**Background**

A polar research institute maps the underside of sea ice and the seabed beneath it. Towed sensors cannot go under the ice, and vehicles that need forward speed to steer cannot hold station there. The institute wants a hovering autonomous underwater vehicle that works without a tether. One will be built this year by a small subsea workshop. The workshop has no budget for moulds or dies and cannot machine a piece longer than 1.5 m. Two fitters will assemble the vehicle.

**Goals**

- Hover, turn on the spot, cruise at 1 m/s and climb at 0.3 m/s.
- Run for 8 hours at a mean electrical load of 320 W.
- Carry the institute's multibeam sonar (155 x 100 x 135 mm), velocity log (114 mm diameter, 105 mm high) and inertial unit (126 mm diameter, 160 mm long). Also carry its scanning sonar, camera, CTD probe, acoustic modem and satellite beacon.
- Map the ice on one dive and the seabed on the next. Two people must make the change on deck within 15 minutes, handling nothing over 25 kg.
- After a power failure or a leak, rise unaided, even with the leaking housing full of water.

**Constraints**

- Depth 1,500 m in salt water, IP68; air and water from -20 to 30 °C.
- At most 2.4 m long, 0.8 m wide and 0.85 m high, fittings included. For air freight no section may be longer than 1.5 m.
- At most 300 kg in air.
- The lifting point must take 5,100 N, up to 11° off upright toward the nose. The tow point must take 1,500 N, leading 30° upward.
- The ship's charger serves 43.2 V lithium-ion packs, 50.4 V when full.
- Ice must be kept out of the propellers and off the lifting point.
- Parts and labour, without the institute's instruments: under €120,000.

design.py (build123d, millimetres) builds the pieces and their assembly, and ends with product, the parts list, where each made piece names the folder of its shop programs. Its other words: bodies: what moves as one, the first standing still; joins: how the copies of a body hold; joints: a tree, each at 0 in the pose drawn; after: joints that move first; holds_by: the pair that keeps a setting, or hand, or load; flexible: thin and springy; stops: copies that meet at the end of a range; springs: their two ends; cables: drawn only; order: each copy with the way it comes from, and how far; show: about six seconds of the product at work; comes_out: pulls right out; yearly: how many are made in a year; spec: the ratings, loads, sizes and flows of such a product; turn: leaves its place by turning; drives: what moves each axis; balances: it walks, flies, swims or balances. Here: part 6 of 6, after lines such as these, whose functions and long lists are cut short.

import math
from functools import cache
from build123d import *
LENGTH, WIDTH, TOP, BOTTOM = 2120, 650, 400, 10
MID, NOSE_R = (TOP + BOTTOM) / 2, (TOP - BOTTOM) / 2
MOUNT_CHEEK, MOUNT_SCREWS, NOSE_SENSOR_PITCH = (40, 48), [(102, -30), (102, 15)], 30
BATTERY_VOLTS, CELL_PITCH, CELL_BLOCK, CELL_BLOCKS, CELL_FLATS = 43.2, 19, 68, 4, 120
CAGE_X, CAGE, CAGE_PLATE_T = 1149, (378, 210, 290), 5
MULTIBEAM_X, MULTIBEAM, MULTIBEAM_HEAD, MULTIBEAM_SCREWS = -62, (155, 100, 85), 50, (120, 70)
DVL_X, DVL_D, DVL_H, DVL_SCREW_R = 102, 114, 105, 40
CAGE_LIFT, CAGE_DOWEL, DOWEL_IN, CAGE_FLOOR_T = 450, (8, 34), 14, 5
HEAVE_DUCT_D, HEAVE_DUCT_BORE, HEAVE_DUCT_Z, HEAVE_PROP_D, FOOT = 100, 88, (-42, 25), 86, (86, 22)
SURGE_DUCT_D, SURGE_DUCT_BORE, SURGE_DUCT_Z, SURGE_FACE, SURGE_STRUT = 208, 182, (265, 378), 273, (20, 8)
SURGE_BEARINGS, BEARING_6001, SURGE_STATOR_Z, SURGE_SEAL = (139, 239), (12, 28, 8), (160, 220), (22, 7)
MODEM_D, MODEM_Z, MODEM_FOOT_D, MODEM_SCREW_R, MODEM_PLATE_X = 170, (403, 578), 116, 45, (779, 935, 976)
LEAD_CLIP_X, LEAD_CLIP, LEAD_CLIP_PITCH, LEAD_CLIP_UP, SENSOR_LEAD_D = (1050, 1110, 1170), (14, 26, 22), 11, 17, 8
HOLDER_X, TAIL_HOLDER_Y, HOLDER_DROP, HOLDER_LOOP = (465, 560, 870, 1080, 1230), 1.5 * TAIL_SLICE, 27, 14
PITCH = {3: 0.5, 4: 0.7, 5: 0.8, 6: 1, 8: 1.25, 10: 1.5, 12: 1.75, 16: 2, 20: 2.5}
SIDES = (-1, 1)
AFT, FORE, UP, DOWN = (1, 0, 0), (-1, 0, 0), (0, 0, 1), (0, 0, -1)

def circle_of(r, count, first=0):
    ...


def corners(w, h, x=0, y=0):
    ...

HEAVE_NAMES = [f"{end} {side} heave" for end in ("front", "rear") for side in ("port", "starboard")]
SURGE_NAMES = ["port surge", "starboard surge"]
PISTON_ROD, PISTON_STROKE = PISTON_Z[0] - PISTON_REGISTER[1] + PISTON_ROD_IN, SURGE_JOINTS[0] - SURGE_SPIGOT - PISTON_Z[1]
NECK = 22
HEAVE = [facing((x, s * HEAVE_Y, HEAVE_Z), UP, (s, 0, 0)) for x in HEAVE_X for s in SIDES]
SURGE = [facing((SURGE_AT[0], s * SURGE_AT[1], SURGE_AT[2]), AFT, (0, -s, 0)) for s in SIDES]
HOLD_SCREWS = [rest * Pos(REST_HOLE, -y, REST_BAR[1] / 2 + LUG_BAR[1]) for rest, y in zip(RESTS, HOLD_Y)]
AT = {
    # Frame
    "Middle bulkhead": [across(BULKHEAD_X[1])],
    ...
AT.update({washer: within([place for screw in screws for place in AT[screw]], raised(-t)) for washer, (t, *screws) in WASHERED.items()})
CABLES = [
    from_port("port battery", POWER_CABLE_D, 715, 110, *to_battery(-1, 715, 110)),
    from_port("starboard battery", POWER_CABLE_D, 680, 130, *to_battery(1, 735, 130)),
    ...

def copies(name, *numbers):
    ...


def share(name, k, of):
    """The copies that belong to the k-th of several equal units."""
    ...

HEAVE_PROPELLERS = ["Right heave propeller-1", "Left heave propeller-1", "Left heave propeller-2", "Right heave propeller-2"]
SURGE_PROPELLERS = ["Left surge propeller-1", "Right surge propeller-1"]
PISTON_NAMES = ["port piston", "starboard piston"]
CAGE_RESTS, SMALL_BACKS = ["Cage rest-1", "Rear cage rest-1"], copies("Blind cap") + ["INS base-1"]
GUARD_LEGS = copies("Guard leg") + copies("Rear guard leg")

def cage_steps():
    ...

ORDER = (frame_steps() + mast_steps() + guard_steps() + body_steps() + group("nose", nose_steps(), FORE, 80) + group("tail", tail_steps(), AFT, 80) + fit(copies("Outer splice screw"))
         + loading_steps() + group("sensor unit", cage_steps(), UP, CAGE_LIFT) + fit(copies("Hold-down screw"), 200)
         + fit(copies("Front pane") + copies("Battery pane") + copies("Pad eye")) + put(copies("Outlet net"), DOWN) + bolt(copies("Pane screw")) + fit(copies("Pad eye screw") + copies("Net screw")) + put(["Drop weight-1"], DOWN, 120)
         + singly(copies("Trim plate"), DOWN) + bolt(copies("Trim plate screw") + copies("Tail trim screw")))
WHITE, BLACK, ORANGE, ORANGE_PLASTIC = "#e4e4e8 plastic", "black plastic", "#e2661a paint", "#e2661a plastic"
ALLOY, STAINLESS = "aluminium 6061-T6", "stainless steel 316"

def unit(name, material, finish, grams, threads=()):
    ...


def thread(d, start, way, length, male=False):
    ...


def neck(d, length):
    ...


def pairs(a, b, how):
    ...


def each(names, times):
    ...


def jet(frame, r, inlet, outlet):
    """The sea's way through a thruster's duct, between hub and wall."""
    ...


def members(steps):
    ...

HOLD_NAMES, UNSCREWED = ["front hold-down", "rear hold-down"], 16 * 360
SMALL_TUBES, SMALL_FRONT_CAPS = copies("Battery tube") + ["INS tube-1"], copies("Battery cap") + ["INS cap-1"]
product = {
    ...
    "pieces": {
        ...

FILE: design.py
        "Shaft collar": unit("shaft collar DIN 705, 6 x 12 x 8", STAINLESS, "stainless steel", 5, [thread(4, (6, 0, 4), FORE, 3)]),
        "Surge stator": unit("frameless brushless motor 48 V 350 W, 2 N m, stator with Hall sensors", "electrical steel M270-35A", "copper", 620),
        "Surge rotor": unit("frameless brushless motor 48 V 350 W, magnet rotor", "steel C45", "stainless steel", 270),
        "Shaft seal": unit("rotary pressure lip seal 12 x 22 x 7, 1 bar at 1000 rpm, stainless garter", "rubber NBR", "black rubber", 3),
        "Cell block": unit("lithium-ion battery block 12S3P of 18650 cells, 43.2 V 10.2 Ah, with protection circuit and thermistor", "steel DC01", "#2c6aa8 plastic", 1780),
        "Battery monitor": unit("battery monitor 20-60 V 0.2 W for volts, four thermistors and leak, serial", "ABS", BLACK, 8),
        "Contactor": unit("DC contactor 60 V 50 A with auxiliary contact, coil 12 V", "PBT-GF30 V0", BLACK, 110),
        "Ideal diode unit": unit("two-channel ideal diode unit 60 V, 50 A a channel", ALLOY, "aluminium", 40),
        "Charge diode unit": unit("dual Schottky diode module 100 V, 2 x 20 A, common anode", "PBT-GF30 V0", BLACK, 20),
        "Precharger": unit("precharge unit 60 V, 47 ohm, passes the 12 V coil supply at 90 % of the bus", ALLOY, "aluminium", 25),
        "Shunt regulator": unit("shunt regulator 54 V, 10 W, 500 W at peak", ALLOY, "#b8902c paint", 35),
        "Fan": unit("fan 50 x 15, 12 V 1.5 W", "PBT-GF30 V0", BLACK, 28),
        "Radio": unit("GNSS receiver, satellite modem and radio with triplexer, 12 V 4 W", ALLOY, "grey paint", 70),
        "Motor driver": unit("brushless motor driver 60 V 15 A, CAN", ALLOY, "#2850a0 paint", 60),
        "DC converter": unit("DC converter 36-75 V to 12 V 12.5 A with remote on/off", ALLOY, "aluminium", 130),
        "Main computer": unit("embedded main computer 12 V 15 W with Ethernet and CAN", ALLOY, "dark grey paint", 240),
        "Network hub": unit("Ethernet switch and serial server with switched 12 V outputs, 5 W", ALLOY, "grey paint", 180),
        "Leak probe": unit("leak probe", "ABS", WHITE, 3),
        "Sensor junction": unit("three-port Ethernet and 12 V junction with leak sensor, 1 W", ALLOY, "grey paint", 45),
        "Inertial unit": unit("fibre-optic inertial navigation unit 12 V 12 W", ALLOY, "#3050a0 paint", 1900),
        "Multibeam sonar": unit("multibeam profiling sonar 260 kHz, 3000 m", "titanium grade 2", "#8e94b4 paint", 4200, [thread(5, (*p, 0), DOWN, 14) for p in corners(*MULTIBEAM_SCREWS)]),
        "Velocity log": unit("Doppler velocity log 1 MHz, 4000 m", "titanium grade 2", "#a4a8c8 paint", 2700, [thread(5, (*p, 0), DOWN, 14) for p in circle_of(DVL_SCREW_R, 3)]),
        "Scanning sonar": unit("miniature scanning sonar 700 kHz, 3000 m", ALLOY, BLACK, 330, [thread(5, (s * NOSE_SENSOR_PITCH / 2, 0, 0), UP, 12) for s in SIDES]),
        "Camera": unit("subsea camera 12 V, 3000 m", "titanium grade 2", "dark grey paint", 190, [thread(5, (20, 0, s * NOSE_SENSOR_PITCH / 2), FORE, 9) for s in SIDES]),
        "CTD probe": unit("conductivity, temperature and depth probe, 2000 m", "titanium grade 2", WHITE, 950),
        "Acoustic modem": unit("acoustic modem and SSBL positioning head, 3 km, 2000 m", ALLOY, "#2a2c32 plastic", 8500, [thread(6, (*p, 0), UP, 17) for p in circle_of(MODEM_SCREW_R, 4, 45)]),
        "Beacon": unit("satellite beacon and flasher with its own cells, 2000 m", "titanium grade 2", "#9aa0a8 paint", 1300, neck(20, NECK)),
        "Depth gauge": unit("flange-mounted pressure depth sensor 200 bar with guard", "titanium grade 2", WHITE, 200),
        "Transponder": unit("flange-mounted acoustic transponder head, 2000 m", "titanium grade 2", "#e8e2d0 plastic", 270),
        "Stop switch": unit("flange-mounted magnetic emergency stop switch 12 V 1 A, 3000 m", "titanium grade 2", WHITE, 100),
        "Main switch": unit("flange-mounted rotary subsea switch 60 V 1 A, 3000 m", "titanium grade 2", BLACK, 80),
        "Deck socket": unit("flange-mounted wet-mateable socket with blanking cap, for charger 60 V 20 A and Ethernet tether, 700 bar", "titanium grade 2", BLACK, 120),
        "Aerial": unit("potted GNSS, satellite and radio antenna, 2000 m", "resin", BLACK, 380),
    },

    "bodies": {
        "frame": ["Middle bulkhead-1"],
        **{name: [f"{piece}-{k}" for piece in ("Piston", "Piston O-ring", "Piston rod")] for k, name in enumerate(PISTON_NAMES, 1)},
        **{name + " rotor": [HEAVE_PROPELLERS[k]] + [c for piece in ("Heave rotor", "Shaft collar", "Collar screw", "Propeller screw") for c in share(piece, k, 4)] for k, name in enumerate(HEAVE_NAMES)},
        **{name + " rotor": [SURGE_PROPELLERS[k]] + [c for piece in ("Surge shaft", "Surge rotor", "Bearing inner ring", "Thrust washer", "Drive pin", "Propeller washer", "Propeller nut") for c in share(piece, k, 2)] for k, name in enumerate(SURGE_NAMES)},
        "sensor unit": members(cage_steps()),
        **{name: [screw] for name, screw in zip(HOLD_NAMES, copies("Hold-down screw"))},
    },
    # Screws into metal, the collars' set screws and the plain nuts are set with medium thread locker; screws in plastics hold by the plastic's own grip.
    "joins": [
        *pairs(copies("Heave stator"), copies("Heave duct"), "glue"),
        *pairs(copies("Heave bush"), each(copies("Heave duct"), 2), "press"),
        # The inserts are melted in hot, and for the sea they are the stainless kind
        *pairs(copies("Duct insert") + copies("Cone insert"), each(copies("Heave duct"), 2) * 2, "press"),
        *pairs(copies("Tunnel insert"), each(copies("Tunnel"), 2), "press"),
        *pairs(copies("Foot insert") + copies("Fin insert"), each(["Antenna foot-1"], 8), "press"),
        *pairs(copies("Surge stator"), copies("Motor housing"), "glue"),
        *pairs(copies("Surge rotor"), copies("Surge shaft"), "glue"),
        *pairs(copies("Bearing inner ring"), each(copies("Surge shaft"), 2), "press"),
        *pairs(copies("Shaft seal"), copies("End cap"), "press"),
        *pairs(copies("Drive pin"), copies("Surge shaft"), "press"),
        *pairs(copies("Compensator"), copies("Thruster clamp"), "clamp"),
        # A latch is drawn shut, as one piece: its lever pulls cap and collar together, and stays past centre behind a safety catch
        *pairs(copies("Latch"), each(SMALL_TUBES, 6), "clamp"),
        *pairs(copies("Latch band"), [c for k, tube in enumerate(SMALL_TUBES) for c in (SMALL_FRONT_CAPS[k], tube, SMALL_BACKS[k], tube)], "clamp"),
        *pairs(copies("Cable holder"), each(copies("Upper rail"), len(HOLDER_X)) + each(copies("Tail beam"), 2), "clamp"),
        *pairs(copies("Lead clip"), each(["Upper rail-2"], len(LEAD_CLIP_X)), "clamp"),
        *pairs(copies("Tube band"), each(SMALL_TUBES, 2), "clamp"),
        *pairs(copies("Computer band"), each(["Computer tube-1"], 2), "clamp"),
        *pairs(copies("INS dowel"), each(["INS base-1"], 4), "press"),
        *pairs(copies("Cage dowel"), CAGE_RESTS, "press"),
        *pairs(copies("Net tie"), each(["Port tail plate-1", "Starboard tail plate-1"], 3), "tie"),
        *pairs(copies("Net tie"), each(["Tail net-1"], 6), "tie"),
        *pairs(copies("CTD tie") * 2, copies("CTD holder") + each(["CTD probe-1"], 2), "tie"),
        ["Aerial-1", "Antenna foot-1", "glue"],
        *pairs(["Mast foam-1", "Lower mast foam-1", *copies("Wing foam")], ["Mast plate-1", "Mast foam-1", *copies("Front deck foam")], "glue"),  # elastic polyurethane, on bare faces
        ["Drop weight-1", "Release magnet-1", "magnet"],
        *pairs(GUARD_LEGS * 4, copies("Guard foot") + each(["Guard ring-1", "Guard hoop-1", "Guard cap-1"], 4), "weld"),  # TIG
    ],
    "joints": [
        *[{"name": name, "type": "hinge", "on": "frame", "moves": name + " rotor", "at": tuple(frame.position), "axis": UP} for name, frame in zip(HEAVE_NAMES, HEAVE)],
        *[{"name": name, "type": "hinge", "on": "frame", "moves": name + " rotor", "at": tuple((frame * Pos(0, 0, sum(SURGE_BEARINGS) / 2)).position), "axis": AFT} for name, frame in zip(SURGE_NAMES, SURGE)],
        *[{"name": name, "type": "screw", "on": "frame", "moves": name, "at": tuple(frame.position), "axis": UP, "pitch": PITCH[8], "range": [0, UNSCREWED], "comes_out": True} for name, frame in zip(HOLD_NAMES, HOLD_SCREWS)],
        *[{"name": name, "type": "slide", "on": "frame", "moves": name, "at": tuple(frame.position), "axis": AFT, "range": [0, PISTON_STROKE], "holds_by": "load"} for name, frame in zip(PISTON_NAMES, AT["Piston"])],
        # Lifted out by hand and turned over, the sensor unit looks up at the ice. It has no guide while it is out, and is unplugged for the turn
        {"name": "sensor unit", "type": "turn-slide", "on": "frame", "moves": "sensor unit", "at": (CAGE_X, 0, MID), "axis": UP, "about": AFT, "range": {"slide": [0, CAGE_LIFT], "turn": [0, 180]}, "comes_out": True,
         "holds_by": ["Hold-down screw-1", "Lug bar-1"], "after": {**dict.fromkeys(HOLD_NAMES, UNSCREWED), "sensor unit.slide": CAGE_LIFT}},
    ],
    "stops": [{"joint": name, "at": PISTON_STROKE, "between": [f"Piston-{k}", f"Motor housing-{k}"]} for k, name in enumerate(PISTON_NAMES, 1)],
    "springs": [{"copy": f"Piston spring-{k + 1}", "from": ["frame", tuple(AT["Piston spring"][k].position)], "to": [name, tuple(AT["Piston"][k].position)]} for k, name in enumerate(PISTON_NAMES)],
    "drives": [
        *[{"joint": name, "by": [f"Heave stator-{k + 1}", f"Heave rotor-{k + 1}"], "rated": 0.45, "peak": 0.55, "speed": 18000} for k, name in enumerate(HEAVE_NAMES)],
        *[{"joint": name, "by": [f"Surge stator-{k + 1}", f"Surge rotor-{k + 1}"], "rated": 2, "peak": 2.6, "speed": 6000} for k, name in enumerate(SURGE_NAMES)],
    ],
    "balances": True,  # it swims
    "cables": CABLES,
    "order": ORDER,
    "show": [
        {"move": dict.fromkeys(HOLD_NAMES, UNSCREWED), "seconds": 0.3},
        {"move": {"sensor unit.slide": CAGE_LIFT}, "seconds": 0.7},
        {"move": {"sensor unit.turn": 180}, "seconds": 0.8},
        {"move": {"sensor unit.slide": 0}, "seconds": 0.7},
        {"move": dict.fromkeys(HOLD_NAMES, 0), "seconds": 0.3},
        {"move": dict(zip(HEAVE_NAMES, (-720, 720, 720, -720))), "seconds": 1, "steady": True},
        {"move": dict(zip(SURGE_NAMES, (720, -720))), "seconds": 1.2, "steady": True},
        {"move": dict(zip(SURGE_NAMES, (1080, -360))), "seconds": 0.7, "steady": True},
        {"move": {**dict.fromkeys(HEAVE_NAMES, 0), **dict(zip(SURGE_NAMES, (1440, -720)))}, "seconds": 1, "steady": True},
    ],
    "spec": {"size": [LENGTH, None, None], "grams": 235000, "depth_m": 1500, "ip": 68, "volts": BATTERY_VOLTS, "watts": 320, "run_hours": 8, "use": "outdoor, wet, salt water", "celsius": [-20, 30],
             # Twice the weight on the crane, as the vehicle hangs; and a tow line that leads up to a deck
             "loads": [{"on": "Lifting eye-1", "newtons": 5100, "way": (-0.2, 0, 1)}, {"on": "Tow eye-1", "newtons": 1500, "way": (0.87, 0, 0.5)}],
             "flows": [jet(frame, 32, *HEAVE_DUCT_Z[::-1]) for frame in HEAVE] + [jet(frame, 60, *SURGE_DUCT_Z) for frame in SURGE]},
}
